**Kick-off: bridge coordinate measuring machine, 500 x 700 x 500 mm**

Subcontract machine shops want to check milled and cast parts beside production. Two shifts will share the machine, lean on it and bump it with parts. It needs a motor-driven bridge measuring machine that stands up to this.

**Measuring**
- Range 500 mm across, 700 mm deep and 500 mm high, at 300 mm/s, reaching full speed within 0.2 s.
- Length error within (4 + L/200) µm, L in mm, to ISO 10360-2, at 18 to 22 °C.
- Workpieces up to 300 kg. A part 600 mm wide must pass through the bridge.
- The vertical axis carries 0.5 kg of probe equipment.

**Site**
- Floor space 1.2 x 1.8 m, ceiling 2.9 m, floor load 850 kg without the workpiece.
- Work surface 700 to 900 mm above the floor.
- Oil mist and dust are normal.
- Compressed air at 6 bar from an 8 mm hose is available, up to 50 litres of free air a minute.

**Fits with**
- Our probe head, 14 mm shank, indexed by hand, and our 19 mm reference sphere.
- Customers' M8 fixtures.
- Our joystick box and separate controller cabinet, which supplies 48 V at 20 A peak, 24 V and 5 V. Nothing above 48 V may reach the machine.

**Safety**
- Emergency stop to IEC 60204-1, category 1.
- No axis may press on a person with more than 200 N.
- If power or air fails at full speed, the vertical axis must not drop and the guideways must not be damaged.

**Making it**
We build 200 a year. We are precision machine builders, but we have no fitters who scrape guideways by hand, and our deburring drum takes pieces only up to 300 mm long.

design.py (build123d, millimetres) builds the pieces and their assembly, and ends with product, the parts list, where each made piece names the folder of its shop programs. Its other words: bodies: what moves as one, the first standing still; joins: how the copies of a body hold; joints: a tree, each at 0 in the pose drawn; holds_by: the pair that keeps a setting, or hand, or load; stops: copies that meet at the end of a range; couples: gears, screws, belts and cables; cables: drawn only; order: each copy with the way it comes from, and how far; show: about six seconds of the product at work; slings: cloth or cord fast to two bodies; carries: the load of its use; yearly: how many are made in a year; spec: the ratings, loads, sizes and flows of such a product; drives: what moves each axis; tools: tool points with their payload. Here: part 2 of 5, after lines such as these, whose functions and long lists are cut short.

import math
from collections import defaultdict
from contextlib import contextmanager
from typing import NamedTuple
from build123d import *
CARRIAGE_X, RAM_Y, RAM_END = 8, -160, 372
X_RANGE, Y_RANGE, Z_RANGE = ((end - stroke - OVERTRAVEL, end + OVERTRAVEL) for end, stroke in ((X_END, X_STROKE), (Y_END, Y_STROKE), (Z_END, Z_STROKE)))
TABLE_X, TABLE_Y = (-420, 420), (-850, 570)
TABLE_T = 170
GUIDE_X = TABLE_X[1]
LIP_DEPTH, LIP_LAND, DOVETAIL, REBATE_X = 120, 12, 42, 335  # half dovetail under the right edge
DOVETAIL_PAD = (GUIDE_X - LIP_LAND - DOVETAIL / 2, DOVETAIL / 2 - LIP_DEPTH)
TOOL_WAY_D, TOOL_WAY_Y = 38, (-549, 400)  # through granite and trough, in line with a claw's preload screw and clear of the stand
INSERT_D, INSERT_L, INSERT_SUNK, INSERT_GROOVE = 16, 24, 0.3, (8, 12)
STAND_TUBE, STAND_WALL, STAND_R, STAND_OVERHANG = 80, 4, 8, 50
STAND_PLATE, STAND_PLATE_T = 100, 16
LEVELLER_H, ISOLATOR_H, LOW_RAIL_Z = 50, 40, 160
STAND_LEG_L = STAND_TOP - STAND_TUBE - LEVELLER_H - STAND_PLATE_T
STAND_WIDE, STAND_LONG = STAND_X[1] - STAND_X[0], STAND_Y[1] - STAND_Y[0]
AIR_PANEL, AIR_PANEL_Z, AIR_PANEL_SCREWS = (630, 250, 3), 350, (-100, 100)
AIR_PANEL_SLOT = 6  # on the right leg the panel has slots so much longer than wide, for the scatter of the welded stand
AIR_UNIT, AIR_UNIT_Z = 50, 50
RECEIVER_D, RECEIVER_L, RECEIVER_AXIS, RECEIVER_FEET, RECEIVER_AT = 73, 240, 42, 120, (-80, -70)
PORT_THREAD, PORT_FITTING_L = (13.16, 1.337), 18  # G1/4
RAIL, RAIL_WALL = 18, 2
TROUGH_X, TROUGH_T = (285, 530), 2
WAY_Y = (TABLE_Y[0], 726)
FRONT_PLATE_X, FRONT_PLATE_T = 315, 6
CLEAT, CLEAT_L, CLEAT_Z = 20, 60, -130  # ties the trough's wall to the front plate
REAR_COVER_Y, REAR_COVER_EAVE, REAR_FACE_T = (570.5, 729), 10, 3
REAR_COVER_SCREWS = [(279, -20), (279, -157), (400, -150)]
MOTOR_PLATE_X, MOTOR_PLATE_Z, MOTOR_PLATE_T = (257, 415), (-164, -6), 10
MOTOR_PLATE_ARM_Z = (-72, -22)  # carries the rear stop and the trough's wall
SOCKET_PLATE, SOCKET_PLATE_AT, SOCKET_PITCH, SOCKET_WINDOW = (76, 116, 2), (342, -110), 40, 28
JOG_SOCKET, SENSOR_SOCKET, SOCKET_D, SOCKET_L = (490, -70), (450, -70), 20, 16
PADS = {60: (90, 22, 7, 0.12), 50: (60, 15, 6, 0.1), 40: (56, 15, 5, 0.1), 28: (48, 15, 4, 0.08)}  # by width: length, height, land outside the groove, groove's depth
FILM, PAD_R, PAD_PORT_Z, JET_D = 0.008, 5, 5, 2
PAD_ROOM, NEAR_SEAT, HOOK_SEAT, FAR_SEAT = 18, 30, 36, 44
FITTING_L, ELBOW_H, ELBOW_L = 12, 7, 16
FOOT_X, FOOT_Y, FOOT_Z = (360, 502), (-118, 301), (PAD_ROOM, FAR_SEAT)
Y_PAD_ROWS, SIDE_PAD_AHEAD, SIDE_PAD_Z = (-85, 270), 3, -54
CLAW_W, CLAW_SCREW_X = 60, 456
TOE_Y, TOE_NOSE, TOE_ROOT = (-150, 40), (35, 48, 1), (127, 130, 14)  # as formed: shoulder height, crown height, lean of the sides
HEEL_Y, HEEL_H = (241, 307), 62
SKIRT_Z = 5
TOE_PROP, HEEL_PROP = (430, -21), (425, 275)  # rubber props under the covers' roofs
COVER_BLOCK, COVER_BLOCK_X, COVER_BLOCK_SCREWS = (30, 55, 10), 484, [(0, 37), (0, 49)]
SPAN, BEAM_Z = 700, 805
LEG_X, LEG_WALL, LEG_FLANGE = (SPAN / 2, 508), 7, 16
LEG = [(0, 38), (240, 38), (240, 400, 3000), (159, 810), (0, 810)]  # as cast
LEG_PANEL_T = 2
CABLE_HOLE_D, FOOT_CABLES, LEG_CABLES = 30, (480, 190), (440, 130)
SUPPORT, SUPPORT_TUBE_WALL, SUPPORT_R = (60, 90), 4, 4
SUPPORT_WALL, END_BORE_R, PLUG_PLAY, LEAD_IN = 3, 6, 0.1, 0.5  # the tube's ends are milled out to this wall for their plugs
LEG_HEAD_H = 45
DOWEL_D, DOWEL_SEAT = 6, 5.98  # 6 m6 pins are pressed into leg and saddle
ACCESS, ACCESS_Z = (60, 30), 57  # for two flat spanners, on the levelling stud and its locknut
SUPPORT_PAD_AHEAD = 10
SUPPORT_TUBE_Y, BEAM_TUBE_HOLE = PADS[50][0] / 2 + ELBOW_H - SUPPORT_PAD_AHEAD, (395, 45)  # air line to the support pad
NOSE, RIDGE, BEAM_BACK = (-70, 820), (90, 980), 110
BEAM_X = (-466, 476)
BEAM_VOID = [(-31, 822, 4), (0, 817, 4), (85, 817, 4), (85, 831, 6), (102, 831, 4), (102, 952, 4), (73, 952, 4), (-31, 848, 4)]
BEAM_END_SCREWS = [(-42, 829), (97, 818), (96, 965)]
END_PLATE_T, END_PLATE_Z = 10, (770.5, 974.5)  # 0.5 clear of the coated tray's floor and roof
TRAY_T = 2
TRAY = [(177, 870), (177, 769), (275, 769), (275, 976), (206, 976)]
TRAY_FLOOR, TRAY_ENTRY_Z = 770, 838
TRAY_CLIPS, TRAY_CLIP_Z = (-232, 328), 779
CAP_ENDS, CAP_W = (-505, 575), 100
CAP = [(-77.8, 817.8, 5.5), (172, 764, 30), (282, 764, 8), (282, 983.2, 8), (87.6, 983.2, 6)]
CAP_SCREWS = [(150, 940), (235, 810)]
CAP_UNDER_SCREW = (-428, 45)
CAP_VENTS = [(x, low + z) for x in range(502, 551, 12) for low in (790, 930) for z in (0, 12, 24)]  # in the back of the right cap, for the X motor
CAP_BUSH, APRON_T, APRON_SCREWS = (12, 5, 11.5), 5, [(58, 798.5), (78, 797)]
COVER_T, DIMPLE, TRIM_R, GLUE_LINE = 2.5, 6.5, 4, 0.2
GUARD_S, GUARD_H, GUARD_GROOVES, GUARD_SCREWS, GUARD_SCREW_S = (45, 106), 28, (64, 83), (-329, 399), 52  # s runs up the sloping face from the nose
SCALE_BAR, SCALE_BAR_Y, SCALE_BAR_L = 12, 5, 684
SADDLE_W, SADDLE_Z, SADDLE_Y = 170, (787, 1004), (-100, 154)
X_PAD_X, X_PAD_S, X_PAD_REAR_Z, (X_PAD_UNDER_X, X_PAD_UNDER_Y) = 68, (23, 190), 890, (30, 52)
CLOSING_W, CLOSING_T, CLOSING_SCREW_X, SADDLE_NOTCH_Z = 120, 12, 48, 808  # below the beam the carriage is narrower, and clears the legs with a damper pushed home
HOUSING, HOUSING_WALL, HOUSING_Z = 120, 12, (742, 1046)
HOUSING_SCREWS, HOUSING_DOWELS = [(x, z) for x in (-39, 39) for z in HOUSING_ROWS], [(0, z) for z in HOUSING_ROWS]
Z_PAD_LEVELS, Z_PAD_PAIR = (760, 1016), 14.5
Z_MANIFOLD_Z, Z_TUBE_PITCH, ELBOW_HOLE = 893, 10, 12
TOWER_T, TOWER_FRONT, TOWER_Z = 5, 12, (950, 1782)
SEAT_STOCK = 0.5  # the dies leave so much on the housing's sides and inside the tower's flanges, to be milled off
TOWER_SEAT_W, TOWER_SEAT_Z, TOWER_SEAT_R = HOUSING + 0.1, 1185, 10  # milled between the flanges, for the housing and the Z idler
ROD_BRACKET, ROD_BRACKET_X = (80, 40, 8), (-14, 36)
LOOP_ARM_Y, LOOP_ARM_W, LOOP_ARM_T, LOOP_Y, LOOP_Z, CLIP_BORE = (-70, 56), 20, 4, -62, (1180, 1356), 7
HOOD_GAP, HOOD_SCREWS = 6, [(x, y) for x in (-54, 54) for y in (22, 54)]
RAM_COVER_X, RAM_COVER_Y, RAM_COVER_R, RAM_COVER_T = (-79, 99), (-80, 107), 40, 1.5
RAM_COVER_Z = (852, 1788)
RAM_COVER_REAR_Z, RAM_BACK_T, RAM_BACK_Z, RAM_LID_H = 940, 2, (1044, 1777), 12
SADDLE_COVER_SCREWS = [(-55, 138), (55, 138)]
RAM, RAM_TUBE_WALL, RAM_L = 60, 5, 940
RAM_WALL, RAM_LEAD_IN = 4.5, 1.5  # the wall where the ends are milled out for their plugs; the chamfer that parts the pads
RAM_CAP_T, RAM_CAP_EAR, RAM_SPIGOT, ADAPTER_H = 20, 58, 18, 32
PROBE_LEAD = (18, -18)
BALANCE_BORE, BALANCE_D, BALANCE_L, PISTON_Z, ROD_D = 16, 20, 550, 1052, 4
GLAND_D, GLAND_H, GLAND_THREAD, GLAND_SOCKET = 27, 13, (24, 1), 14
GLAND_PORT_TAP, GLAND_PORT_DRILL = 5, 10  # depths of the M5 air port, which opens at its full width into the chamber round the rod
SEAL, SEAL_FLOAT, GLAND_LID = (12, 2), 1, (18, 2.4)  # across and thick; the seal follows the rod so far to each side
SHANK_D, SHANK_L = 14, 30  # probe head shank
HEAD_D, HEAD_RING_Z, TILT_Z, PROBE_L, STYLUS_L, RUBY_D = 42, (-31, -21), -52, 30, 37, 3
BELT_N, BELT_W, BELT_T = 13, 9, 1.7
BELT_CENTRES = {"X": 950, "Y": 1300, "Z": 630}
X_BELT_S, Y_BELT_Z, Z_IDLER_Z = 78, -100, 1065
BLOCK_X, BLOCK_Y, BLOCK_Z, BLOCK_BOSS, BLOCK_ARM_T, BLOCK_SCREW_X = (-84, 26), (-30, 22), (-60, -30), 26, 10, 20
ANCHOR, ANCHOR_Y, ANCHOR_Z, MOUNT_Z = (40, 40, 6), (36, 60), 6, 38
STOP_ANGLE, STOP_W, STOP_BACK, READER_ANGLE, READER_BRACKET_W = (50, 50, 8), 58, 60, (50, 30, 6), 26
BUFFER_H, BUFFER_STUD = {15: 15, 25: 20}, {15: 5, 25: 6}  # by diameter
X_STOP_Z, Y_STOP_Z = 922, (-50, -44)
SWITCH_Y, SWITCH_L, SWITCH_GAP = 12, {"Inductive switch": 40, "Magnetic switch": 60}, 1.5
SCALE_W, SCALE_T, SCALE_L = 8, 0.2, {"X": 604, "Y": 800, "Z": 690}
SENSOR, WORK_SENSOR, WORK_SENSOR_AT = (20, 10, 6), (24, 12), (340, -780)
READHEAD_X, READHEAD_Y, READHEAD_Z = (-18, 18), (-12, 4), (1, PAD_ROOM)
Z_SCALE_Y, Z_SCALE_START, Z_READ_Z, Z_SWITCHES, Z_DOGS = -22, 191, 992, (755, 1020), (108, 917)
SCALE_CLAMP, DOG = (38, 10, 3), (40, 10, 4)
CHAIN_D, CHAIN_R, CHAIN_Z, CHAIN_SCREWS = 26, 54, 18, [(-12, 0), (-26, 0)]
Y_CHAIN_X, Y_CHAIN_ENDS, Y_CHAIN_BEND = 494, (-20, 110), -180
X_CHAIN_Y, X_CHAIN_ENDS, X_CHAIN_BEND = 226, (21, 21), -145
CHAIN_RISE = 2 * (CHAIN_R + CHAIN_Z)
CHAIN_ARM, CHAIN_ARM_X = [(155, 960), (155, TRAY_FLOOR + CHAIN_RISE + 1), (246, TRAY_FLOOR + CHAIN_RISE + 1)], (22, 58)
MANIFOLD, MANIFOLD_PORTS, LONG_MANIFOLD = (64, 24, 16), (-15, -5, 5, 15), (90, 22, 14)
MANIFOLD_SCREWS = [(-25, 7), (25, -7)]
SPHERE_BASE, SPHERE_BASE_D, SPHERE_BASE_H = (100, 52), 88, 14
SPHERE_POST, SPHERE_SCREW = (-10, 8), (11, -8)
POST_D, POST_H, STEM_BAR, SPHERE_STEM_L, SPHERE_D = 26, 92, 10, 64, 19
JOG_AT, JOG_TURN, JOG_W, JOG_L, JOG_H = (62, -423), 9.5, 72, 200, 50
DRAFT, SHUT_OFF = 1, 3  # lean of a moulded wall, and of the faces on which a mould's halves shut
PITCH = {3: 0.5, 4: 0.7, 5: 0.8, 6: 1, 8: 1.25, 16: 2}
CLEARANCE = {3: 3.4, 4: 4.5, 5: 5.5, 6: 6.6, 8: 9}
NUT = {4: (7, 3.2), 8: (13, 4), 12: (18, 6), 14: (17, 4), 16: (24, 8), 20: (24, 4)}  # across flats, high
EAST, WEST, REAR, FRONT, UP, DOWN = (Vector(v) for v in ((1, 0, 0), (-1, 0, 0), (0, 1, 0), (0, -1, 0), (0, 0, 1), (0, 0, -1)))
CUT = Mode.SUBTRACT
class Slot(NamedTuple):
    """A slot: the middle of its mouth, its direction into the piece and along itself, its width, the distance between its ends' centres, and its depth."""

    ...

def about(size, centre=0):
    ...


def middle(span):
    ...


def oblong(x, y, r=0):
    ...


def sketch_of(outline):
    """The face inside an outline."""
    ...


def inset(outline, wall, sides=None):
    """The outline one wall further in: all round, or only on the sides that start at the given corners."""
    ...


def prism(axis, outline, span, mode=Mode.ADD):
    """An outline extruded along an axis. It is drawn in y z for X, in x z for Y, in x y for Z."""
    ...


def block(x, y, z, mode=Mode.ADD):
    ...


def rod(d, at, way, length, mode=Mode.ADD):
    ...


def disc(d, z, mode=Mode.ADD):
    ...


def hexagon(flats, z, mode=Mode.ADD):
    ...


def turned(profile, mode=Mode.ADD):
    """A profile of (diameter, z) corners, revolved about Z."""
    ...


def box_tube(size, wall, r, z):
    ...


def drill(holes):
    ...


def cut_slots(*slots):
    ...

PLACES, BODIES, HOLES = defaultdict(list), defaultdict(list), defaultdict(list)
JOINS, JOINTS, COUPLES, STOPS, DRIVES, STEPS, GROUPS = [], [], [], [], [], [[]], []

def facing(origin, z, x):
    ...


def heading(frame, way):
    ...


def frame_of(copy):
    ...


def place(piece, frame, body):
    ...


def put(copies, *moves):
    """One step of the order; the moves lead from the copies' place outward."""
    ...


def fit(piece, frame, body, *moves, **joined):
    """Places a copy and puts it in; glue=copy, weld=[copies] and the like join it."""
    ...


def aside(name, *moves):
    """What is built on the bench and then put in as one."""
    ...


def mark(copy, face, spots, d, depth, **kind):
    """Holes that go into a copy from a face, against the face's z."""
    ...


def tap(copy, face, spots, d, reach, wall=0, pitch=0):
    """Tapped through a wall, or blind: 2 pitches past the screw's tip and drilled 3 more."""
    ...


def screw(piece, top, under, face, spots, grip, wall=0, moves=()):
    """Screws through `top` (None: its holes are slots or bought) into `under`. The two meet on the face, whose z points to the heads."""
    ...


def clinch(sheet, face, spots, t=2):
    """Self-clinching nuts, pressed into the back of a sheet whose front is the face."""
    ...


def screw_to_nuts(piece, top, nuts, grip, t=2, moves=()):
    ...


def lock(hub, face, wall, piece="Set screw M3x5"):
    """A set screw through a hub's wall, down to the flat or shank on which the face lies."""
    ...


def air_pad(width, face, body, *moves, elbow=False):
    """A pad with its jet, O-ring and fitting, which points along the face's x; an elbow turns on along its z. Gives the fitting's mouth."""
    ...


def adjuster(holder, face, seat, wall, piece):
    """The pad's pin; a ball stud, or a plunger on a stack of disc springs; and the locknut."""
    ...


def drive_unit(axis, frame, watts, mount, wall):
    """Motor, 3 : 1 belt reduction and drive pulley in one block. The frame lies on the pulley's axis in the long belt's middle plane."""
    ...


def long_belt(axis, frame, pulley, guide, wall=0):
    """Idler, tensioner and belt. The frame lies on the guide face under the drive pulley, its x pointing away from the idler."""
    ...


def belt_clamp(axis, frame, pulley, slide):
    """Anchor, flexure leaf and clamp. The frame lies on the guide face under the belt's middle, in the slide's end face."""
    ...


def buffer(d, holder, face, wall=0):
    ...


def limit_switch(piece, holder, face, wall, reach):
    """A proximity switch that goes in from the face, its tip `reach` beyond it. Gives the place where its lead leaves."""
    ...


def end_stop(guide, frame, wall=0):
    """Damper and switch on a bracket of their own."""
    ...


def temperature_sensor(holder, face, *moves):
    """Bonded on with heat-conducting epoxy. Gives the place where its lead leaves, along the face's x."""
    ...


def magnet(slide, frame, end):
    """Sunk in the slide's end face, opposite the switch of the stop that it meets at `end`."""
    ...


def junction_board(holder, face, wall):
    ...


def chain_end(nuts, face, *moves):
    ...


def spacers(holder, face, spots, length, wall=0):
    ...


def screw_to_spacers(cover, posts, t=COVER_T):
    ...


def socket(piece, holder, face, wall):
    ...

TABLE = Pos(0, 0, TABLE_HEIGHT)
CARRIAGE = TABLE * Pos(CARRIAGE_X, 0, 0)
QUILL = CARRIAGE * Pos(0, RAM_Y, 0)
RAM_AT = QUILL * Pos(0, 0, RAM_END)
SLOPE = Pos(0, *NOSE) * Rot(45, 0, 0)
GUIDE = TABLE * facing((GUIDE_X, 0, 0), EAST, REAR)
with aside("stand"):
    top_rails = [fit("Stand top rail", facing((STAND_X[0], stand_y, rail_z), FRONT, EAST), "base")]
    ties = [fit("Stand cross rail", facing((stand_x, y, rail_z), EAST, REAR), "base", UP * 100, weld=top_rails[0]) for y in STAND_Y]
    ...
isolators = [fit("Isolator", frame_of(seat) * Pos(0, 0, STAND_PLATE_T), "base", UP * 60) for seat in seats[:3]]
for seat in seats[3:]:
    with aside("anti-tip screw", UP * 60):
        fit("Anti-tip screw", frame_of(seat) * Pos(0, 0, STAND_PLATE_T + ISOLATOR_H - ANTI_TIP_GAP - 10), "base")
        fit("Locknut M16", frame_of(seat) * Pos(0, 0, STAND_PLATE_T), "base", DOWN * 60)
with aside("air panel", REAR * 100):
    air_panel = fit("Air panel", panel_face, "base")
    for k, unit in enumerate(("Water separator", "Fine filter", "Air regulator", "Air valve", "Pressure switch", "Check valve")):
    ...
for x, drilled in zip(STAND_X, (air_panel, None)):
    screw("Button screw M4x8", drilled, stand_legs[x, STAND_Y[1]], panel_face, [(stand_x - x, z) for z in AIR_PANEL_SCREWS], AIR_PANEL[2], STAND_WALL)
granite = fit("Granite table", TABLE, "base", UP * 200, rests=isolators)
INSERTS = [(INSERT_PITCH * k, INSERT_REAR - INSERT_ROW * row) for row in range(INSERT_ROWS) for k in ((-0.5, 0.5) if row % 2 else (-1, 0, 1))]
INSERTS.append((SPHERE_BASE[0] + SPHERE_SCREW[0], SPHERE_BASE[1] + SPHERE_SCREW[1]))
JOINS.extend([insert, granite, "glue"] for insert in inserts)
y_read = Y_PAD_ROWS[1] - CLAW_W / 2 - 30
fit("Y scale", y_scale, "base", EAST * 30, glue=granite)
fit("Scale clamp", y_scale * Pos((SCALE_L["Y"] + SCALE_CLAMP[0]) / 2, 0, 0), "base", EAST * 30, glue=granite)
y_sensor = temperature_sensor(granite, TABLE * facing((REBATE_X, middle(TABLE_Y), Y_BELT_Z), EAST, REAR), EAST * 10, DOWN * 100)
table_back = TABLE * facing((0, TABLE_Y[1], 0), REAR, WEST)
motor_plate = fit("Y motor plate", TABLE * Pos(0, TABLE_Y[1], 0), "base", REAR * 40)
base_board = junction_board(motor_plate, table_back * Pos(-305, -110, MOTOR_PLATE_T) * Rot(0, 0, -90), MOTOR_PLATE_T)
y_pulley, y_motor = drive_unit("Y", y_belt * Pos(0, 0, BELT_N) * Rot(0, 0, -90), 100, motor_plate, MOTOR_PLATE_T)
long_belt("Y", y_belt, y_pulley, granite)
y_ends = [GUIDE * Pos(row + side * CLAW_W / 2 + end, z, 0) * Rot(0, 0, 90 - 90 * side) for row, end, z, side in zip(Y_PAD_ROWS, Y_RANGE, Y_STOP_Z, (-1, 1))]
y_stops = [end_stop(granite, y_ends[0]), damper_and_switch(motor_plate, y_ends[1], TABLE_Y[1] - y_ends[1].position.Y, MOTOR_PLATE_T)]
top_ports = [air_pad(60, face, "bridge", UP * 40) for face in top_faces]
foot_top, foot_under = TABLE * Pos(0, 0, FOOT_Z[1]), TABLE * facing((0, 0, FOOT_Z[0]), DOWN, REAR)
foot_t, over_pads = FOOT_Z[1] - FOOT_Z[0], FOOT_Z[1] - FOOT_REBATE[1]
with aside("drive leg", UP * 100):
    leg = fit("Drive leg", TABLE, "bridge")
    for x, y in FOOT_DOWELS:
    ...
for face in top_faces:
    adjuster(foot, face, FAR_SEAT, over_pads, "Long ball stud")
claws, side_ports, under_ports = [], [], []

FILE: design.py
for y, way in zip(Y_PAD_ROWS, (REAR, FRONT)):
    side_face = TABLE * facing((GUIDE_X, y - SIDE_PAD_AHEAD, SIDE_PAD_Z), EAST, FRONT)
    under_face = TABLE * facing((DOVETAIL_PAD[0], y, DOVETAIL_PAD[1]), WEST + DOWN, way)
    side_ports.append(air_pad(50, side_face, "bridge", EAST * 120))
    with aside("claw", DOWN * 45, EAST * 180):
        claws.append(fit("Claw", TABLE * Pos(0, y, 0), "bridge"))
        adjuster(claws[-1], under_face, HOOK_SEAT, 20, "Claw spring stack")
        under_ports.append(air_pad(50, under_face, "bridge", (EAST + UP) * 5, way * 80))
    screw("Cap screw M8x40", foot, claws[-1], foot_top * Pos(CLAW_SCREW_X, y, -foot_t), [(0, -18), (0, 18)], foot_t)
    adjuster(claws[-1], side_face, FAR_SEAT, 17, "Long ball stud")
for claw, frame, end in zip(claws, y_ends, Y_RANGE):
    magnet(claw, frame, end)
belt_clamp("Y", GUIDE * Pos(Y_PAD_ROWS[0] + CLAW_W / 2, Y_BELT_Z, 0), y_pulley, claws[0])
reader_face = GUIDE * Pos(Y_PAD_ROWS[1] - CLAW_W / 2, Y_BELT_Z, 0)
y_reader = GUIDE * Pos(y_read, Y_BELT_Z + middle(READHEAD_Y), 0) * Rot(0, 0, 180)
READHEAD_SCREWS = [(-9, -4), (9, -4)]
with aside("Y readhead", EAST * 120):
    bracket = fit("Readhead bracket", reader_face * Pos(0, 0, PAD_ROOM), "bridge")
    screw("Cap screw M3x12", bracket, fit("Readhead", y_reader, "bridge", WEST * 30), y_reader * Pos(0, 0, PAD_ROOM), READHEAD_SCREWS, READER_ANGLE[2])
screw("Cap screw M4x14", bracket, claws[1], reader_face * facing((0, 0, MOUNT_Z), WEST, REAR), [(-6, 0), (6, 0)], READER_ANGLE[2])
STOPS.extend({"joint": "Y", "at": end, "between": [claw, damper]} for end, claw, (damper, _) in zip(Y_RANGE, claws, y_stops))

# 5. The beam with the support leg, the X drive and the cable tray
SUPPORT_AT = TABLE * Pos(-(SPAN + SUPPORT[0]) / 2, SUPPORT[1] / 2, 0)
beam_under = TABLE * facing((0, 0, BEAM_Z), DOWN, REAR)
BEAM_FLOOR = BEAM_VOID[1][1] - BEAM_Z
BEAM_DOWELS = [(20, 372), (70, 372)]
mark(leg, beam_under * Rot(180, 0, 0), [(y, -x) for y, x in BEAM_DOWELS], DOWEL_SEAT, LEG_FLANGE + 6, through=True, reamed=True)
for y, x in BEAM_DOWELS:
    fit("Dowel", TABLE * Pos(x, y, BEAM_Z - 10), "bridge", UP * 30, press=leg)
mark(leg, TABLE * Pos(0, 0, BEAM_Z), [LEG_CABLES], CABLE_HOLE_D, LEG_FLANGE + 6, through=True)
mark(leg, TABLE * Pos(0, 0, BEAM_Z), [BEAM_TUBE_HOLE], 10, LEG_FLANGE + 6, through=True)
with aside("beam", UP * 100):
    beam = fit("Beam", TABLE, "bridge")
    mark(beam, beam_under, BEAM_DOWELS[:1], DOWEL_D, BEAM_FLOOR, through=True, reamed=True)
    mark(beam, beam_under, [BEAM_TUBE_HOLE[::-1], (SUPPORT[1] / 2, SUPPORT_AT.position.X)], 10, BEAM_FLOOR, through=True)
    x_sensor = temperature_sensor(beam, TABLE * Pos(0, SCALE_BAR_Y + SCALE_BAR / 2, BEAM_Z + BEAM_FLOOR), UP * 5, EAST * 520)
    leg_head = fit("Support head", SUPPORT_AT * Pos(0, 0, BEAM_Z - LEG_HEAD_H), "bridge", DOWN * 50)
    screw("Cap screw M8x55", leg_head, beam, SUPPORT_AT * facing((0, 0, BEAM_Z), DOWN, EAST), [(x, y) for x in (-14, 14) for y in (-28, 28)], LEG_HEAD_H, BEAM_FLOOR)
    mark(leg_head, SUPPORT_AT * Pos(0, 0, BEAM_Z), [(0, 0)], 8, LEG_HEAD_H, through=True)
    outer_wall = SUPPORT_AT * facing((SUPPORT_WALL - SUPPORT[0] / 2, 0, 0), WEST, FRONT)
    support_face = SUPPORT_AT * Pos(0, -SUPPORT_PAD_AHEAD, 0) * Rot(0, 0, 90)
    with aside("support leg", DOWN * 80):
        support = fit("Support leg", SUPPORT_AT, "bridge")
        with aside("support shoe", DOWN * 60):
            shoe = fit("Support shoe", SUPPORT_AT * Pos(0, 0, PAD_ROOM), "bridge")
            mark(shoe, SUPPORT_AT * Pos(0, 0, FAR_SEAT), [(0, SUPPORT_TUBE_Y)], ELBOW_HOLE, FAR_SEAT - PAD_ROOM, through=True)
            adjuster(shoe, support_face, FAR_SEAT, FAR_SEAT - PAD_ROOM, "Levelling stud")
        screw("Button screw M5x12", support, shoe, outer_wall, [(y, middle(FOOT_Z)) for y in (-28, 28)], SUPPORT_WALL)
        support_port = air_pad(50, support_face, "bridge", DOWN * 30, elbow=True)
        fit("Access plug", outer_wall * Pos(0, ACCESS_Z, SUPPORT_WALL), "bridge", WEST * 30, press=support)
    JOINS.append([support, leg_head, "glue"])
    screw("Button screw M5x12", support, leg_head, outer_wall, [(y, BEAM_Z - LEG_HEAD_H + 10) for y in (-14, 14)], SUPPORT_WALL)
    end_plates = []
    for piece, x, way in (("Left end plate", BEAM_X[0], WEST), ("Right end plate", BEAM_X[1], EAST)):
        end_plates.append(fit(piece, TABLE * Pos(min(x, x + way.X * END_PLATE_T), 0, 0), "bridge", way * 40))
        screw("Cap screw M8x25", end_plates[-1], beam, TABLE * facing((x, 0, 0), way, REAR * way.X), [(y * way.X, z) for y, z in BEAM_END_SCREWS], END_PLATE_T)
    x_belt = TABLE * SLOPE * Pos(BEAM_X[1] + END_PLATE_T - BLOCK_Y[0], X_BELT_S, 0)
    x_pulley, x_motor = drive_unit("X", x_belt * Pos(0, 0, BELT_N) * Rot(0, 0, -90), 50, end_plates[1], END_PLATE_T)
    long_belt("X", x_belt, x_pulley, beam, 8)
    x_ends = [CARRIAGE * facing((end + way.X * SADDLE_W / 2, BEAM_BACK, X_STOP_Z), REAR, way) for end, way in zip(X_RANGE, (WEST, EAST))]
    x_stops = [end_stop(beam, frame, 8) for frame in x_ends]
    x_chain = TABLE * facing((X_CHAIN_ENDS[0], X_CHAIN_Y, TRAY_FLOOR), UP, WEST)
    with aside("cable tray", WEST * 1000):
        tray = fit("Cable tray", TABLE, "bridge")
        nuts = clinch(tray, x_chain, CHAIN_SCREWS)
    for plate in end_plates:
        screw("Button screw M4x10", tray, plate, TABLE * facing((frame_of(plate).position.X + END_PLATE_T / 2, TRAY[2][0] - TRAY_T / 2, 0), REAR, WEST), [(0, 795), (0, 950)], TRAY_T)
    chain_end(nuts, x_chain, UP * 120, FRONT * 75, UP * 150)
    for x in TRAY_CLIPS:
        clip_at = TABLE * facing((x, TRAY[0][0] + TRAY_T / 2, TRAY_CLIP_Z), REAR, DOWN)
        mark(tray, clip_at * Pos(0, 0, -TRAY_T) * Rot(180, 0, 0), [(0, 0)], CLEARANCE[4], TRAY_T, through=True)
        fit("Button screw M4x8", clip_at * Pos(0, 0, -TRAY_T) * Rot(180, 0, 0), "bridge", FRONT * 20)
        for piece, at in (("Cable clip", Pos(-10, 0, 0)), ("Nut M4", Pos(0, 0, 2))):
            fit(piece, clip_at * at, "bridge", REAR * 20, UP * 130, FRONT * 55, UP * 150)
    tray_entry = TABLE * facing((LEG_CABLES[0], TRAY[0][0] - TRAY_T / 2, TRAY_ENTRY_Z), FRONT, EAST)
    mark(tray, tray_entry, [(0, 0)], CABLE_HOLE_D + 2, TRAY_T, through=True)
    fit("Tray grommet", tray_entry, "bridge", FRONT * 20, UP * 200)
screw("Cap screw M8x30", leg, beam, beam_under, [(y, x) for x in (422, 462) for y in (30, 68)], LEG_FLANGE, BEAM_FLOOR, [EAST * 120])
for piece, holder, way, wall in (("Left apron", support, EAST, SUPPORT_WALL), ("Right apron", leg, WEST, LEG_WALL)):
    apron = fit(piece, TABLE, "bridge", way * 140, DOWN * 60)
    screw("Button screw M3x8", apron, holder, TABLE * facing((-way.X * SPAN / 2, 0, 0), way, REAR * way.X), [(y * way.X, z) for y, z in APRON_SCREWS], APRON_T, wall if holder == support else 0)
mark(leg_head, TABLE * facing((-SPAN / 2 - SUPPORT_WALL, 0, 0), EAST, REAR), APRON_SCREWS, 4, 2)  # room for the screws' tips
scale_bar = fit("Scale bar", TABLE * Pos(0, SCALE_BAR_Y + SCALE_BAR / 2, BEAM_Z - SCALE_BAR / 2), "bridge", DOWN * 40)
SCALE_BAR_SCREWS = [(SCALE_BAR_Y + SCALE_BAR / 2, x) for x in (-300, -100, 100, 300)]
mark(scale_bar, beam_under * Pos(0, 0, SCALE_BAR), SCALE_BAR_SCREWS, 8, 4.5)
screw("Cap screw M4x16", scale_bar, beam, beam_under, SCALE_BAR_SCREWS, SCALE_BAR - 4.5, BEAM_FLOOR)
x_scale = TABLE * facing((0, SCALE_BAR_Y, BEAM_Z - SCALE_BAR / 2), FRONT, EAST)
fit("X scale", x_scale, "bridge", FRONT * 100, glue=scale_bar)
for x in about(SCALE_L["X"] + SCALE_CLAMP[0]):
    fit("Scale clamp", x_scale * Pos(x, 0, 0), "bridge", FRONT * 100, glue=scale_bar)

# 6. The saddle, closed round the beam
sides = ((-X_PAD_X, EAST), (X_PAD_X, WEST))
front_faces = [CARRIAGE * SLOPE * facing((x, s, 0), UP, way) for s in X_PAD_S for x, way in sides]
rear_faces = [CARRIAGE * facing((x, BEAM_BACK, X_PAD_REAR_Z), REAR, way) for x, way in sides]
bottom_faces = [CARRIAGE * facing((x, X_PAD_UNDER_Y, BEAM_Z), DOWN, REAR) for x in about(2 * X_PAD_UNDER_X)]
front_ports = [air_pad(40, face, "carriage", heading(face, UP) * 40) for face in front_faces]
saddle_top, saddle_back = CARRIAGE * Pos(0, 0, SADDLE_Z[1]), CARRIAGE * facing((0, SADDLE_Y[1], 0), REAR, WEST)
housing_back = QUILL * facing((0, HOUSING / 2, 0), FRONT, EAST)
with aside("saddle", UP * 250):
    saddle = fit("Saddle", CARRIAGE, "carriage")
    mark(saddle, housing_back, HOUSING_DOWELS, DOWEL_SEAT, 12, reamed=True)
    for x, z in HOUSING_DOWELS:
        fit("Dowel", housing_back * Pos(x, z, -10), "carriage", FRONT * 30, press=saddle)
    for frame, end in zip(x_ends, X_RANGE):
        magnet(saddle, frame, end)
    x_manifold = saddle_top * Pos(0, 104, 0)
    screw("Cap screw M4x20", fit("Manifold", x_manifold, "carriage", UP * 40), saddle, x_manifold, MANIFOLD_SCREWS, MANIFOLD[2] - 4, 14)
    for face in rear_faces:
        adjuster(saddle, face, FAR_SEAT, 15, "Long ball stud")
    rear_ports = [air_pad(50, face, "carriage", FRONT * 20, DOWN * 150) for face in rear_faces]
for face in front_faces:
    adjuster(saddle, face, FAR_SEAT, 15, "Long ball stud")
mark(saddle, CARRIAGE * SLOPE * Pos(0, 0, FAR_SEAT + 3.5), [(x, s) for x in MANIFOLD_PORTS[1:3] for s in X_PAD_S], 6, 18, through=True)
mark(saddle, saddle_back, [(x, X_PAD_REAR_Z) for x in MANIFOLD_PORTS[1:3]] + [(x, BEAM_Z - PAD_PORT_Z) for x in about(2 * X_PAD_UNDER_X)], 6, 21, through=True)
x_reader = x_scale * Pos(CARRIAGE_X, 0, 0)
closing_face = CARRIAGE * facing((0, 0, SADDLE_Z[0]), DOWN, REAR)
with aside("closing plate", DOWN * 100):
    closing = fit("Closing plate", CARRIAGE * Pos(0, 0, SADDLE_Z[0] - CLOSING_T), "carriage")
    for face in bottom_faces:
        adjuster(closing, face, NEAR_SEAT, CLOSING_T, "Disc spring stack")
    bottom_ports = [air_pad(50, face, "carriage", UP * 30) for face in bottom_faces]
    screw("Cap screw M3x16", closing, fit("Readhead", x_reader, "carriage", UP * 30), x_reader * facing((0, READHEAD_Y[0], 9), FRONT, EAST), [(-14, 0), (14, 0)], CLOSING_T)
mark(closing, closing_face * Pos(0, 0, CLOSING_T), [(-5, 45)], 8, CLOSING_T, through=True)
screw("Cap screw M8x25", closing, saddle, closing_face, [(y, x) for y in (SADDLE_Y[0] + 10, SADDLE_Y[1] - 10) for x in about(2 * CLOSING_SCREW_X)], CLOSING_T)
belt_clamp("X", CARRIAGE * SLOPE * Pos(SADDLE_W / 2, X_BELT_S, 0), x_pulley, saddle)
with aside("chain arm", REAR * 12, EAST * 150, FRONT * 54, UP * 150):
    chain_arm = fit("Chain arm", CARRIAGE, "carriage")
    arm_face = CARRIAGE * facing((X_CHAIN_ENDS[1], X_CHAIN_Y, TRAY_FLOOR + CHAIN_RISE), DOWN, WEST)
    chain_end(clinch(chain_arm, arm_face, CHAIN_SCREWS), arm_face, DOWN * 40)
screw("Button screw M4x10", chain_arm, saddle, saddle_back, [(-middle(CHAIN_ARM_X), z) for z in (935, 952)], TRAY_T, 15)
STOPS.extend({"joint": "X", "at": end, "between": [saddle, damper]} for end, (damper, _) in zip(X_RANGE, x_stops))

# 7. The Z unit: housing, ram, tower, drive and counterbalance
housing_side, housing_front = QUILL * facing((HOUSING / 2, 0, 0), EAST, REAR), housing_back * Pos(0, 0, HOUSING)
ram_side = RAM_AT * facing((RAM / 2, Z_SCALE_Y, 0), EAST, DOWN)
cap_top = RAM_AT * Pos(0, 0, RAM_L + RAM_CAP_T)
ROD_BRACKET_Z = RAM_END + RAM_L + RAM_CAP_T + Z_RANGE[1] + BUFFER_H[25]
ROD_L = ROD_BRACKET_Z + ROD_BRACKET[2] + 10 - PISTON_Z
z_ports = []
with aside("Z unit", FRONT * 200):
    housing = fit("Ram housing", QUILL, "carriage")
    for z, inward in zip(Z_PAD_LEVELS, (UP, DOWN)):
        for way, x in ((FRONT, Z_PAD_PAIR), (FRONT, -Z_PAD_PAIR), (WEST, 0), (REAR, -Z_PAD_PAIR), (REAR, Z_PAD_PAIR), (EAST, 0)):
            face = QUILL * facing(way * (RAM / 2) + Vector(x, 0, z), way, DOWN if way == REAR else inward)
            adjuster(housing, face, NEAR_SEAT, HOUSING_WALL, "Ram spring stack" if way in (FRONT, EAST) else "Ball stud")
            z_ports.append((air_pad(28, face, "carriage", way * -20, inward * -90, elbow=True), way, inward.Z))
            if way != REAR or inward == DOWN:  # each tube is plugged in from outside; the lower rear pair's, under the housing
                mark(housing, face * Pos(PADS[28][0] / 2 + ELBOW_H, 0, NEAR_SEAT), [(0, 0)], ELBOW_HOLE, HOUSING_WALL, through=True)
    z_reader = QUILL * facing((RAM / 2, Z_SCALE_Y, Z_READ_Z), EAST, DOWN)
    screw("Cap screw M3x18", housing, fit("Readhead", z_reader, "carriage", DOWN * 35, Vector(-25, 15, 0), UP * 160), z_reader * Pos(0, 0, PAD_ROOM), READHEAD_SCREWS, HOUSING_WALL)
    mark(housing, housing_side, [(Z_SCALE_Y - 4, Z_READ_Z - 40)], 8, HOUSING_WALL, through=True)
    z_leads = [limit_switch("Inductive switch", housing, housing_side * Pos(Z_SCALE_Y, z, 0), HOUSING_WALL, NEAR_SEAT - DOG[2] - SWITCH_GAP) for z in Z_SWITCHES]
    low_buffer = buffer(15, housing, QUILL * Pos((HOUSING - HOUSING_WALL) / 2, 0, HOUSING_Z[1]))
    with aside("ram", DOWN * 620):  # the preload screws are backed off until it is in
        ram = fit("Ram", RAM_AT, "ram")
        z_sensor = temperature_sensor(ram, RAM_AT * facing((RAM / 2 - RAM_TUBE_WALL, -10, RAM_L / 2), WEST, UP), WEST * 5, UP * 520)
        adapter = fit("Head adapter", RAM_AT, "ram", DOWN * 50, glue=ram)
        mark(adapter, RAM_AT * Rot(180, 0, 0), [(0, 0)], SHANK_D, ADAPTER_H, through=True, reamed=True)
        fit("Z scale", ram_side * Pos(-Z_SCALE_START - SCALE_L["Z"] / 2, 0, 0), "ram", EAST * 20, glue=ram)
        fit("Scale clamp", ram_side * Pos(SCALE_CLAMP[0] / 2 - Z_SCALE_START, 0, 0), "ram", EAST * 20, glue=ram)
        fit("Switch dog", ram_side * Pos(-Z_DOGS[0], 0, 0), "ram", EAST * 20, glue=ram)
    fit("Switch dog", ram_side * Pos(-Z_DOGS[1], 0, 0), "ram", EAST * 60, glue=ram)
    balance_port = cap_top * facing((0, 1 - GLAND_D / 2, 5), FRONT, EAST)
    with aside("counterbalance", UP * 600):
        ram_cap = fit("Ram cap", RAM_AT * Pos(0, 0, RAM_L), "ram")
        tap(ram_cap, cap_top, [(0, 0)], GLAND_THREAD[0], 0, RAM_CAP_T + RAM_SPIGOT, GLAND_THREAD[1])
        mark(ram_cap, cap_top, [PROBE_LEAD], 7, RAM_CAP_T + RAM_SPIGOT, through=True)
        with aside("balance cylinder", UP * 600):
            gland = fit("Balance gland", cap_top, "ram")
            fit("Balance tube", cap_top * Pos(0, 0, GLAND_SOCKET - RAM_CAP_T - BALANCE_L), "ram", DOWN * 30, glue=gland)
            lid_at = cap_top * Pos(0, 0, GLAND_H - GLAND_LID[1])
            fit("Rod seal", lid_at * Pos(0, 0, -SEAL[1]), "ram", UP * 20)
            fit("Gland lid", lid_at, "ram", UP * 20, press=gland)
            with aside("piston", DOWN * 1000):
                piston_rod = fit("Piston rod", QUILL * Pos(0, 0, PISTON_Z), "carriage")
                tap(fit("Ball piston", frame_of(piston_rod), "carriage", DOWN * 20), frame_of(piston_rod) * Pos(0, 0, BALANCE_BORE / 2), [(0, 0)], ROD_D, 8)
        mark(gland, balance_port, [(0, 0)], 5, GLAND_PORT_TAP, pitch=PITCH[5], core=GLAND_PORT_DRILL)
        fit("Air fitting", balance_port, "ram", FRONT * 40)
    for way in (FRONT, REAR):
        screw("Button screw M4x12", ram, ram_cap, RAM_AT * facing(way * (RAM / 2 - RAM_WALL) + UP * (RAM_L - RAM_SPIGOT / 2), way, EAST), [(-10, 0), (10, 0)], RAM_WALL)
    web, web_back = QUILL * facing((0, HOUSING / 2, 0), FRONT, EAST), QUILL * facing((0, HOUSING / 2 + TOWER_T, 0), REAR, WEST)
    z_belt = QUILL * facing((-TOWER_SEAT_W / 2, HOUSING / 2 + BLOCK_Y[0], Z_IDLER_Z + BELT_CENTRES["Z"]), EAST, UP)
    with aside("tower", REAR * 150):
        tower = fit("Tower", QUILL, "carriage")
        z_drive = z_belt * Pos(0, 0, BELT_N) * Rot(0, 180, 0)
        z_pulley, z_motor = drive_unit("Z", z_drive, 100, tower, TOWER_T)
        long_belt("Z", z_belt, z_pulley, tower, TOWER_T)
        regulator = housing_side * Pos(38, 1156, TOWER_T)
        screw("Button screw M4x10", tower, fit("Balance regulator", regulator, "carriage", EAST * 40), regulator * Rot(180, 0, 0), [(-9, 9), (9, -9)], TOWER_T)
        loop_arm = fit("Loop arm", housing_side * Pos(0, LOOP_Z[1], TOWER_T), "carriage", EAST * 40)
        screw("Button screw M4x10", loop_arm, tower, frame_of(loop_arm), [(24, 0), (46, 0)], LOOP_ARM_T, TOWER_T + SEAT_STOCK)
        clip = fit("Cable clip", frame_of(loop_arm) * Pos(LOOP_Y, 0, LOOP_ARM_T), "carriage", EAST * 30)
        screw("Cap screw M4x6", clip, loop_arm, frame_of(clip), [(10, 0)], 2, LOOP_ARM_T)
    mark(tower, web, [(x, Z_PAD_LEVELS[1]) for x in (-Z_PAD_PAIR, Z_PAD_PAIR)], 26, TOWER_T, through=True)  # for an 18 mm socket spanner
    mark(tower, web, [(x, Z_PAD_LEVELS[1] - PADS[28][0] / 2 - ELBOW_H) for x in (-Z_PAD_PAIR, Z_PAD_PAIR)], ELBOW_HOLE, TOWER_T, through=True)
    for way in (WEST, EAST):
        screw("Button screw M6x16", tower, housing, QUILL * facing(way * (HOUSING / 2), way, REAR * way.X), [(y * way.X, z) for y in (22, 40) for z in (960, 1036)], TOWER_T, HOUSING_WALL)
    belt_clamp("Z", z_belt * Pos(cap_top.position.Z - z_belt.position.Z, 0, 0), z_pulley, ram_cap)
    hanger_at = QUILL * Pos(0, 0, ROD_BRACKET_Z)
    fit("Nut M4", hanger_at * Pos(0, 0, ROD_BRACKET[2] - 4 - NUT[4][1]), "carriage", UP * 25, FRONT * 60)
    with aside("rod bracket", UP * 18.5, FRONT * 120):
        rod_bracket = fit("Rod bracket", hanger_at, "carriage")
        mark(rod_bracket, hanger_at * Pos(0, 0, ROD_BRACKET[2]), [(0, 0)], 9, ROD_BRACKET[2], through=True)
        fit("Spherical bearing", hanger_at * Pos(0, 0, ROD_BRACKET[2] - 1.5), "carriage", UP * 50, press=rod_bracket)
        high_buffer = buffer(25, rod_bracket, hanger_at * facing((20, 20, 0), DOWN, EAST), ROD_BRACKET[2])
    screw("Cap screw M5x14", rod_bracket, tower, web, [(x, ROD_BRACKET_Z + 28) for x in about(30, middle(ROD_BRACKET_X))], ROD_BRACKET[2], TOWER_T)
    for k in range(2):
        fit("Nut M4", hanger_at * Pos(0, 0, ROD_BRACKET[2] + 1 + k * NUT[4][1]), "carriage", UP * 20, FRONT * 60)
    z_manifold = housing_front * Pos(0, Z_MANIFOLD_Z, 0) * Rot(0, 0, 90)
    screw("Cap screw M3x25", fit("Long manifold", z_manifold, "carriage", FRONT * 40), housing, z_manifold, [(-36, 7), (36, -7)], LONG_MANIFOLD[2], HOUSING_WALL)
    carriage_board = junction_board(housing, housing_side * Pos(-17, 842, 0), 0)
mark(housing, housing_front, HOUSING_SCREWS, 16, HOUSING_WALL, through=True)
mark(housing, housing_back * Rot(0, 180, 0), HOUSING_DOWELS[:1], DOWEL_D, HOUSING_WALL, through=True, reamed=True)
screw("Cap screw M8x25", housing, saddle, housing_back, HOUSING_SCREWS[::2], HOUSING_WALL, 20, [FRONT * 120])
screw("Cap screw M8x25", housing, saddle, housing_back, HOUSING_SCREWS[1::2], HOUSING_WALL, 0, [FRONT * 120])
STOPS.extend({"joint": "Z", "at": end, "between": [ram_cap, rubber]} for end, rubber in zip(Z_RANGE, (low_buffer, high_buffer)))

# 8. Covers
TAPER = math.tan(math.radians(DRAFT))
buffer(15, *spacers(foot, foot_top, [TOE_PROP], 40)[0])
buffer(15, foot, foot_top * Pos(*HEEL_PROP, 0))
block_z = FOOT_Z[0] - COVER_BLOCK[2]
for piece, y, way in (("Toe cover", TOE_Y[0], FRONT), ("Heel cover", HEEL_Y[1], REAR)):
    block_at = TABLE * facing((COVER_BLOCK_X, y - way.Y * (COVER_T + GLUE_LINE + (block_z - SKIRT_Z) * TAPER), block_z), UP, WEST * way.Y)
    with aside(piece.lower(), way * 200):
        cover_block = fit("Cover block", block_at, "bridge", DOWN * 40, glue=fit(piece, TABLE, "bridge"))
    screw("Button screw M4x20", cover_block, foot, block_at * Pos(0, 0, COVER_BLOCK[2]) * Rot(0, 180, 0), COVER_BLOCK_SCREWS, COVER_BLOCK[2])
leg_panel = fit("Leg panel", TABLE * Pos(LEG_X[1], 0, 0), "bridge", EAST * 100)
LEG_TAPER = (LEG_X[1] - LEG_X[0]) * TAPER
leg_rim = sketch_of(inset(LEG, LEG_TAPER + LEG_WALL / 2)).wire()
LEG_PANEL_SCREWS = [tuple(round(v, 1) for v in leg_rim.closest_points(Vertex(y, z, 0))[0])[:2] for y in (0, 200) for z in (100, 310, 520, 730)]
screw("Button screw M3x8", leg_panel, leg, TABLE * facing((LEG_X[1], 0, 0), EAST, REAR), LEG_PANEL_SCREWS, LEG_PANEL_T)

guard = fit("Belt guard", TABLE * SLOPE, "bridge", WEST * 1000)
mark(guard, TABLE * SLOPE * Pos(0, GUARD_SCREW_S, GUARD_H), [(x, 0) for x in GUARD_SCREWS], 7.5, 3, through=True)
screw("Cap screw M4x10", guard, beam, TABLE * SLOPE, [(x, GUARD_SCREW_S) for x in GUARD_SCREWS], 3, 10)
CAP_SLOPE = math.degrees(math.atan2(CAP[0][1] - CAP[1][1], CAP[1][0] - CAP[0][0]))
cap_floor = TABLE * Pos(CAP_ENDS[0], *CAP[0][:2]) * Rot(180 - CAP_SLOPE, -DRAFT, 0) * Pos(CAP_UNDER_SCREW[0] - CAP_ENDS[0], (CAP[0][0] - CAP_UNDER_SCREW[1]) / math.cos(math.radians(CAP_SLOPE)), -COVER_T)
for piece, plate, x, way in (("Left end cap", end_plates[0], BEAM_X[0] - END_PLATE_T, WEST), ("Right end cap", end_plates[1], BEAM_X[1] + END_PLATE_T, EAST)):
    length = round(abs(CAP_ENDS[x > 0] - x) - COVER_T - DIMPLE)
    posts = spacers(plate, TABLE * facing((x, 0, 0), way, REAR * way.X), [(y * way.X, z) for y, z in CAP_SCREWS], length, END_PLATE_T)
    with aside("end cap", way * 120):
        cap = fit(piece, TABLE, "bridge")
        if way == WEST:
            fit("Cap bush", cap_floor * Rot(180, 0, 0) * Pos(0, 0, GLUE_LINE), "bridge", UP * 5, EAST * 60, glue=cap)
    screw_to_spacers(cap, posts)
mark("Right end cap-1", TABLE * facing((0, CAP[2][0] + 2, 0), REAR, WEST), [(-x, z) for x, z in CAP_VENTS], 6, COVER_T + 3, through=True)
mark("Left end cap-1", cap_floor * Pos(0, 0, COVER_T + 1), [(0, 0)], CLEARANCE[4], COVER_T + 1, through=True)
screw("Button screw M4x20", None, beam, cap_floor * Pos(0, 0, 1 - CAP_BUSH[2]), [(0, 0)], COVER_T + CAP_BUSH[2] - 1, BEAM_FLOOR + 3)

posts = spacers(saddle, saddle_top, SADDLE_COVER_SCREWS, 30)
screw_to_spacers(fit("Saddle cover", CARRIAGE, "carriage", UP * 100), posts)
posts = spacers(tower, web_back, [(x, z) for x in (-45, 45) for z in (1090, 1600)], 40, TOWER_T)
with aside("ram cover back", REAR * 60):
    ram_back, nuts = fit("Ram cover back", QUILL, "carriage"), []
    for x, way in zip(RAM_COVER_X, (WEST, EAST)):
        nuts += clinch(ram_back, QUILL * facing((x - way.X * RAM_COVER_T, RAM_COVER_Y[1] - 14, 0), way, REAR * way.X), [(0, z) for z in (1070, 1405, 1740)])

screw_to_spacers(ram_back, posts, RAM_BACK_T)
with aside("ram cover", UP * 8, FRONT * 250):
    ram_cover = fit("Ram cover", QUILL, "carriage")
    fit("Ram cover lid", QUILL * Pos(0, 0, RAM_COVER_Z[1]), "carriage", UP * 40, glue=ram_cover)
screw_to_nuts("Button screw M4x6", ram_cover, nuts, RAM_COVER_T)
posts = spacers(housing, QUILL * facing((0, 0, HOUSING_Z[0]), DOWN, REAR), [(y, x) for x, y in HOOD_SCREWS], 30)
screw_to_spacers(fit("Carriage cover", QUILL, "carriage", FRONT * 350), posts)

RAIL_SCREWS = range(-800, 551, 270)
INNER_RAIL_SCREWS = [y for y in RAIL_SCREWS if abs(y - Y_PAD_ROWS[1]) > CLAW_W]
inner_rail = fit("Inner way rail", TABLE * Pos(GUIDE_X, 0, -RAIL / 2), "base", FRONT * 1650)
screw("Button screw M4x10", None, granite, GUIDE, [(y, -RAIL / 2) for y in INNER_RAIL_SCREWS], RAIL_WALL)
with aside("trough", EAST * 260):
    trough = fit("Trough", TABLE, "base")
    outer_rail = fit("Outer way rail", TABLE * Pos(TROUGH_X[1] - TROUGH_T, 0, -RAIL / 2), "base", WEST * 40)
    nuts = clinch(outer_rail, GUIDE * Pos(0, -RAIL / 2, TROUGH_X[1] - TROUGH_T - GUIDE_X), [(y, 0) for y in RAIL_SCREWS])
    screw_to_nuts("Button screw M4x6", trough, nuts, TROUGH_T)
    trough_wall = GUIDE * Pos(0, 0, TROUGH_X[1] - TROUGH_T - GUIDE_X)
    cleat = fit("Trough cleat", TABLE * Pos(TROUGH_X[1] - TROUGH_T - CLEAT / 2, WAY_Y[0] + CLEAT / 2, CLEAT_Z - CLEAT_L / 2), "base", WEST * 40)
    screw("Button screw M4x10", trough, cleat, trough_wall, [(WAY_Y[0] + CLEAT / 2, z) for z in about(20, CLEAT_Z)], TROUGH_T)
    y_chain = TABLE * facing((Y_CHAIN_X, Y_CHAIN_ENDS[0], -TABLE_T), UP, FRONT)
    chain_end(clinch(trough, y_chain, CHAIN_SCREWS), y_chain, UP * 60, WEST * 100)
TROUGH_SEAT, TROUGH_SCREWS = Vector(middle((TROUGH_X[0], REBATE_X)), 0, -TABLE_T), range(-800, 521, 330)
screw("Button screw M6x12", None, granite, TABLE * facing(TROUGH_SEAT, DOWN, REAR), [(y, 0) for y in TROUGH_SCREWS], TROUGH_T)
screw("Button screw M4x10", trough, motor_plate, trough_wall, [(TABLE_Y[1] + MOTOR_PLATE_T / 2, z) for z in about(30, middle(MOTOR_PLATE_ARM_Z))], TROUGH_T)
for y in TOOL_WAY_Y:
    tool_way = TABLE * facing((DOVETAIL_PAD[0] - DOVETAIL_PAD[1] - TABLE_T - TROUGH_T / 2, y, -TABLE_T - TROUGH_T), DOWN, EAST)
    mark(trough, tool_way, [(0, 0)], TOOL_WAY_D, TROUGH_T, through=True)
    fit("Trough plug", tool_way, "base", DOWN * 20, press=trough)
front_pleats = fit("Front way cover", TABLE, "base", FRONT * 800, glue=claws[0])
rear_pleats = fit("Rear way cover", TABLE, "base", REAR * 500, glue=claws[1])
table_front = TABLE * facing((0, TABLE_Y[0], 0), FRONT, EAST)
with aside("front plate", FRONT * 60):
    front_plate = fit("Front plate", table_front, "base", glue=front_pleats)
    jog_socket, sensor_socket = (socket(piece, front_plate, table_front * Pos(*at, FRONT_PLATE_T), FRONT_PLATE_T) for piece, at in (("Joystick socket", JOG_SOCKET), ("Sensor socket", SENSOR_SOCKET)))
screw("Button screw M6x16", front_plate, granite, table_front, [(340, -35), (395, -35)], FRONT_PLATE_T)
screw("Button screw M5x12", front_plate, cleat, table_front, [(frame_of(cleat).position.X, z) for z in about(40, CLEAT_Z)], FRONT_PLATE_T)
plate_at = table_back * Pos(-SOCKET_PLATE_AT[0], SOCKET_PLATE_AT[1], MOTOR_PLATE_T)
posts = spacers(motor_plate, plate_at, [(0, z) for z in about(SOCKET_PITCH)], 140, MOTOR_PLATE_T)
SOCKETS = [(x, row * SOCKET_PITCH) for row in (1, 0, -1) for x in about(SOCKET_PITCH)]
with aside("socket plate", REAR * 60):
    socket_plate = fit("Socket plate", plate_at * Pos(0, 0, 140), "base")
    sockets = [socket(piece, socket_plate, frame_of(socket_plate) * Pos(x, z, SOCKET_PLATE[2]), SOCKET_PLATE[2])
               for piece, (x, z) in zip(("Power socket", "Encoder socket", "Carriage socket", "Signal socket", "Air bulkhead", "Valve socket"), SOCKETS)]
screw_to_spacers(socket_plate, posts, SOCKET_PLATE[2])
posts = spacers(motor_plate, table_back * Pos(0, 0, MOTOR_PLATE_T), [(-x, z) for x, z in REAR_COVER_SCREWS], 140, MOTOR_PLATE_T)
with aside("rear cover", REAR * 220):
    rear_cover = fit("Rear cover", TABLE, "base", glue=rear_pleats)
    fit("Rear cover face", TABLE, "base", FRONT * 40, glue=rear_cover)
    cover_back = TABLE * facing((SOCKET_PLATE_AT[0], REAR_COVER_Y[1], SOCKET_PLATE_AT[1]), REAR, WEST)
    vents = [(x, z) for x in range(-72, 25, 12) for z in (70, 82, 94)]  # behind the motor
    mark(rear_cover, cover_back, vents, 6, COVER_T, through=True)
    mark(rear_cover, cover_back, SOCKETS, SOCKET_WINDOW, COVER_T, through=True)
screw_to_spacers(rear_cover, posts)

# 9. Probe head, reference sphere and joystick box
TILT_AT = RAM_AT * Pos(0, 0, TILT_Z)
put([place("Head mount", RAM_AT, "ram"), place("Head ring", RAM_AT, "swivel"), place("Head swivel", RAM_AT, "swivel"), place("Probe", TILT_AT, "probe"),
     *(place("Head knob", TILT_AT * Rot(0, turn, 0), "swivel") for turn in (-90, 90))], DOWN * 60)
shank_face = RAM_AT * facing((0, SHANK_D / 2, ADAPTER_H / 2), REAR, EAST)
mark(ram, shank_face * Pos(0, 0, (RAM - SHANK_D) / 2), [(0, 0)], CLEARANCE[6], RAM_WALL, through=True)
lock(adapter, shank_face, (RAM - SHANK_D) / 2 - RAM_WALL, "Set screw M6x16")
stylus_at = TILT_AT * facing((0, 0, -PROBE_L), DOWN, EAST)
tap("Probe-1", stylus_at, [(0, 0)], 3, 4)  # M3 stylus thread
put([place("Stylus", stylus_at, "probe"), place("Stylus ball", stylus_at * Pos(0, 0, STYLUS_L), "probe")], DOWN * 20)

sphere_at = TABLE * Pos(*SPHERE_BASE, 0)
post_at = sphere_at * Pos(*SPHERE_POST, SPHERE_BASE_H)
with aside("reference sphere", UP * 30, FRONT * 100):
    sphere_base = fit("Sphere base", sphere_at, "base")
    tap(sphere_base, post_at, [(0, 0)], 8, 0, SPHERE_BASE_H)
    tap(fit("Sphere post", post_at, "base", UP * 30), post_at * Pos(0, 0, POST_H), [(0, 0)], 6, 10)
    stem = fit("Sphere stem", post_at * Pos(0, 0, POST_H), "base", UP * 30)
    fit("Reference sphere", post_at * Pos(0, 0, POST_H + SPHERE_STEM_L + SPHERE_D / 2 - 1), "base", UP * 30, glue=stem)
mark(sphere_base, sphere_at * Pos(0, 0, SPHERE_BASE_H), [SPHERE_SCREW], CLEARANCE[8], SPHERE_BASE_H, through=True)
fit("Thumb screw", sphere_at * Pos(*SPHERE_SCREW, SPHERE_BASE_H), "base", UP * 60)

JOG = TABLE * Pos(*JOG_AT, 0) * Rot(0, 0, JOG_TURN)
put([place(piece, JOG, "base") for piece in ("Joystick box", "Joystick", "Speed dial", "Stop button", "Keypad")], UP * 60)
JOINS.append(["Joystick box-1", granite, "rests"])
work_sensor = frame_of(fit("Workpiece sensor", TABLE * Pos(*WORK_SENSOR_AT, 0), "base", UP * 30, rests=granite)) * facing((0, -WORK_SENSOR[0] / 2, WORK_SENSOR[1] / 2), FRONT, EAST)


# Pieces: the base


def stand_tube(length, holes=()):
    with BuildPart() as tube:
        box_tube((STAND_TUBE, STAND_TUBE), STAND_WALL, STAND_R, about(length))
        if holes:
            drill(holes)
    return tube.part


def make_stand_top_rail():
    return stand_tube(STAND_LONG + 2 * STAND_OVERHANG, HOLES["Stand top rail"])


def make_stand_cross_rail():
    return stand_tube(STAND_WIDE - STAND_TUBE, HOLES["Stand cross rail"])


def make_stand_side_rail():
    return stand_tube(STAND_LONG - STAND_TUBE, HOLES["Stand side rail"])


def make_stand_leg():
    return stand_tube(STAND_LEG_L, HOLES["Stand leg"])


def flat_plate(piece, axis, outline, t):
    with BuildPart() as plate:
        prism(axis, outline, (0, t))
        drill(HOLES[piece])
    return plate.part


def make_stand_plate():
    return flat_plate("Stand plate", "Z", oblong(about(STAND_PLATE), about(STAND_PLATE), 10), STAND_PLATE_T)


def make_tube_plug():
    """Its ribs, which are 0.5 oversize, are drawn squeezed to a plain skirt"""
    bore = STAND_TUBE - 2 * STAND_WALL
    with BuildPart() as plug:
        prism("Z", oblong(about(STAND_TUBE), about(STAND_TUBE), STAND_R), (0, 4))
        box_tube((bore + 0.06, bore + 0.06), 2, STAND_R - STAND_WALL, (-14, 0))
    return plug.part


def make_levelling_foot():
    with BuildPart() as foot:
        turned([(0, 0), (80, 0), (80, 8, 2), (30, 20), (16, 20), (16, 90), (0, 90)])
        hexagon(19, (20, 30))
    return foot.part


def make_isolator():
    with BuildPart() as mount:
        turned([(0, -16), (16, -16), (16, 0), (96, 0), (96, 4), (84, ISOLATOR_H / 2, 30), (96, ISOLATOR_H - 4), (96, ISOLATOR_H), (0, ISOLATOR_H)])
    return mount.part


def make_anti_tip_screw():
    with BuildPart() as bolt:
        hexagon(24, (0, 10))
        disc(16, (-50, 0))
    return bolt.part


def make_air_panel():
    wide, high, t = AIR_PANEL
    with BuildPart() as panel:
        prism("Z", oblong(about(wide), about(high), 8), (0, t))
        drill(HOLES["Air panel"])
        cut_slots(*(Slot(Vector(-STAND_WIDE / 2, y), UP, EAST, CLEARANCE[4], AIR_PANEL_SLOT, t) for y in AIR_PANEL_SCREWS))
    return panel.part


def air_unit(piece, profile, gauge=False):
    """A block of the modular air unit, whose bowl, knob or coil is turned about its upright axis. The O-ring joiners between the blocks are left off"""
    with BuildPart() as unit:
        prism("Y", oblong(about(AIR_UNIT), (0, AIR_UNIT), 4), about(AIR_UNIT))
        centre = Plane.XY.offset(AIR_UNIT / 2)
        revolve(centre * sketch_of([(p[0] / 2, *p[1:]) for p in profile]), Axis(centre.origin, REAR))
        rod(8, (-AIR_UNIT / 2, 0, AIR_UNIT / 2), EAST, AIR_UNIT, CUT)
        if gauge:
            turned([(0, AIR_UNIT), (14, AIR_UNIT), (14, 56), (42, 58), (42, 78), (38, 78), (38, 76), (0, 76)])
        drill(HOLES[piece])
    return unit.part


def make_filter(piece, bowl):
    return air_unit(piece, [(0, 0), (44, 0), (44, -bowl, 12), (14, -bowl - 6), (14, -bowl - 22), (0, -bowl - 22)])


def make_air_regulator():
    return air_unit("Air regulator", [(0, 0), (40, 0), (40, 40), (30, 46), (30, 52), (38, 52), (36, 84, 4), (0, 84)], gauge=True)


def make_air_valve():
    return air_unit("Air valve", [(0, -55), (16, -55), (16, 0), (32, 0), (32, 70, 3), (0, 70)])


def make_pressure_switch():
    return air_unit("Pressure switch", [(0, 0), (16, 0), (16, 34), (28, 34), (28, 70, 5), (0, 70)])


def make_check_valve():
    return air_unit("Check valve", [(0, 0), (24, 0), (24, 30, 2), (0, 30)])


def make_air_receiver():
    half, centre = RECEIVER_L / 2, Plane.XY.offset(RECEIVER_AXIS)
    shell, room = [(half, 0), (half, 11), (half - 14, 11), (half - 20, RECEIVER_D / 2, 16)], [(half, 0), (half, 4), (half - 15, 4), (half - 22, RECEIVER_D / 2 - 1.5, 15)]
    with BuildPart() as vessel:
        for x in about(RECEIVER_FEET):
            block(about(20, x), about(66), (0, RECEIVER_AXIS - 10))
        for end, mode in ((shell, Mode.ADD), (room, CUT)):
            revolve(centre * sketch_of(end + [(-x, *rest) for x, *rest in end[::-1]]), Axis(centre.origin, EAST), mode=mode)
        drill(HOLES["Air receiver"])
    return vessel.part


def make_port_fitting(tube):
    """G1/4, for a push-in tube."""
    with BuildPart() as fitting:
        disc(PORT_THREAD[0], (-8, 0))
        hexagon(17, (0, 7))
        disc(tube + 6, (7, PORT_FITTING_L))
        disc(tube - 2, (-8, 2), CUT)
        disc(tube, (2, PORT_FITTING_L), CUT)
    return fitting.part


def make_granite_table():
    """Bought lapped, with small steel bushes bonded into its sides; they are drawn as tapped holes"""
    root = GUIDE_X - LIP_LAND
    with BuildPart() as table:
        prism("Y", [(TABLE_X[0], 0, 3), (TABLE_X[0], -TABLE_T, 3), (REBATE_X, -TABLE_T, 2), (REBATE_X, DOVETAIL - LIP_DEPTH, 6), (root - DOVETAIL, DOVETAIL - LIP_DEPTH, 3),
                    (root, -LIP_DEPTH), (GUIDE_X, -LIP_DEPTH, 2), (GUIDE_X, 0, 1)], TABLE_Y)
        with Locations(*INSERTS):
            Hole(INSERT_D / 2, INSERT_SUNK + INSERT_L)
        for y in TOOL_WAY_Y:
            rod(TOOL_WAY_D, CLAW_HOOK_SEAT + REAR * y, WEST + DOWN, TABLE_T, CUT)
        drill(HOLES["Granite table"])
    return table.part


def make_table_insert():
    """M8 x 1.25 clamping thread; the groove keys it in the epoxy."""
    d, (low, high) = INSERT_D - 0.2, INSERT_GROOVE
    with BuildPart() as insert:
        turned([(0, 0), (d - 1, 0), (d, 0.5), (d, low), (d - 2, low), (d - 2, high), (d, high), (d, INSERT_L - 0.5), (d - 1, INSERT_L), (0, INSERT_L)])
        drill(HOLES["Table insert"])
    return insert.part


def make_y_motor_plate():
    plate, (low, high), root, tip = oblong(MOTOR_PLATE_X, MOTOR_PLATE_Z, 5), MOTOR_PLATE_ARM_Z, MOTOR_PLATE_X[1], TROUGH_X[1] - TROUGH_T
    return flat_plate("Y motor plate", "Y", [*plate[:2], (root, low, 6), (tip, low, 2), (tip, high, 2), (root, high, 6), *plate[2:]], MOTOR_PLATE_T)


def make_socket_plate():
    return flat_plate("Socket plate", "Z", oblong(about(SOCKET_PLATE[0]), about(SOCKET_PLATE[1]), 6), SOCKET_PLATE[2])


def rail_section(side):
    """A channel in which the edge of the pleated cover runs."""
    upper = [(0, RAIL / 2), (side * RAIL, RAIL / 2), (side * RAIL, RAIL / 2 - RAIL_WALL), (side * RAIL_WALL, RAIL / 2 - RAIL_WALL)]
    return upper + [(x, -z) for x, z in upper[::-1]]
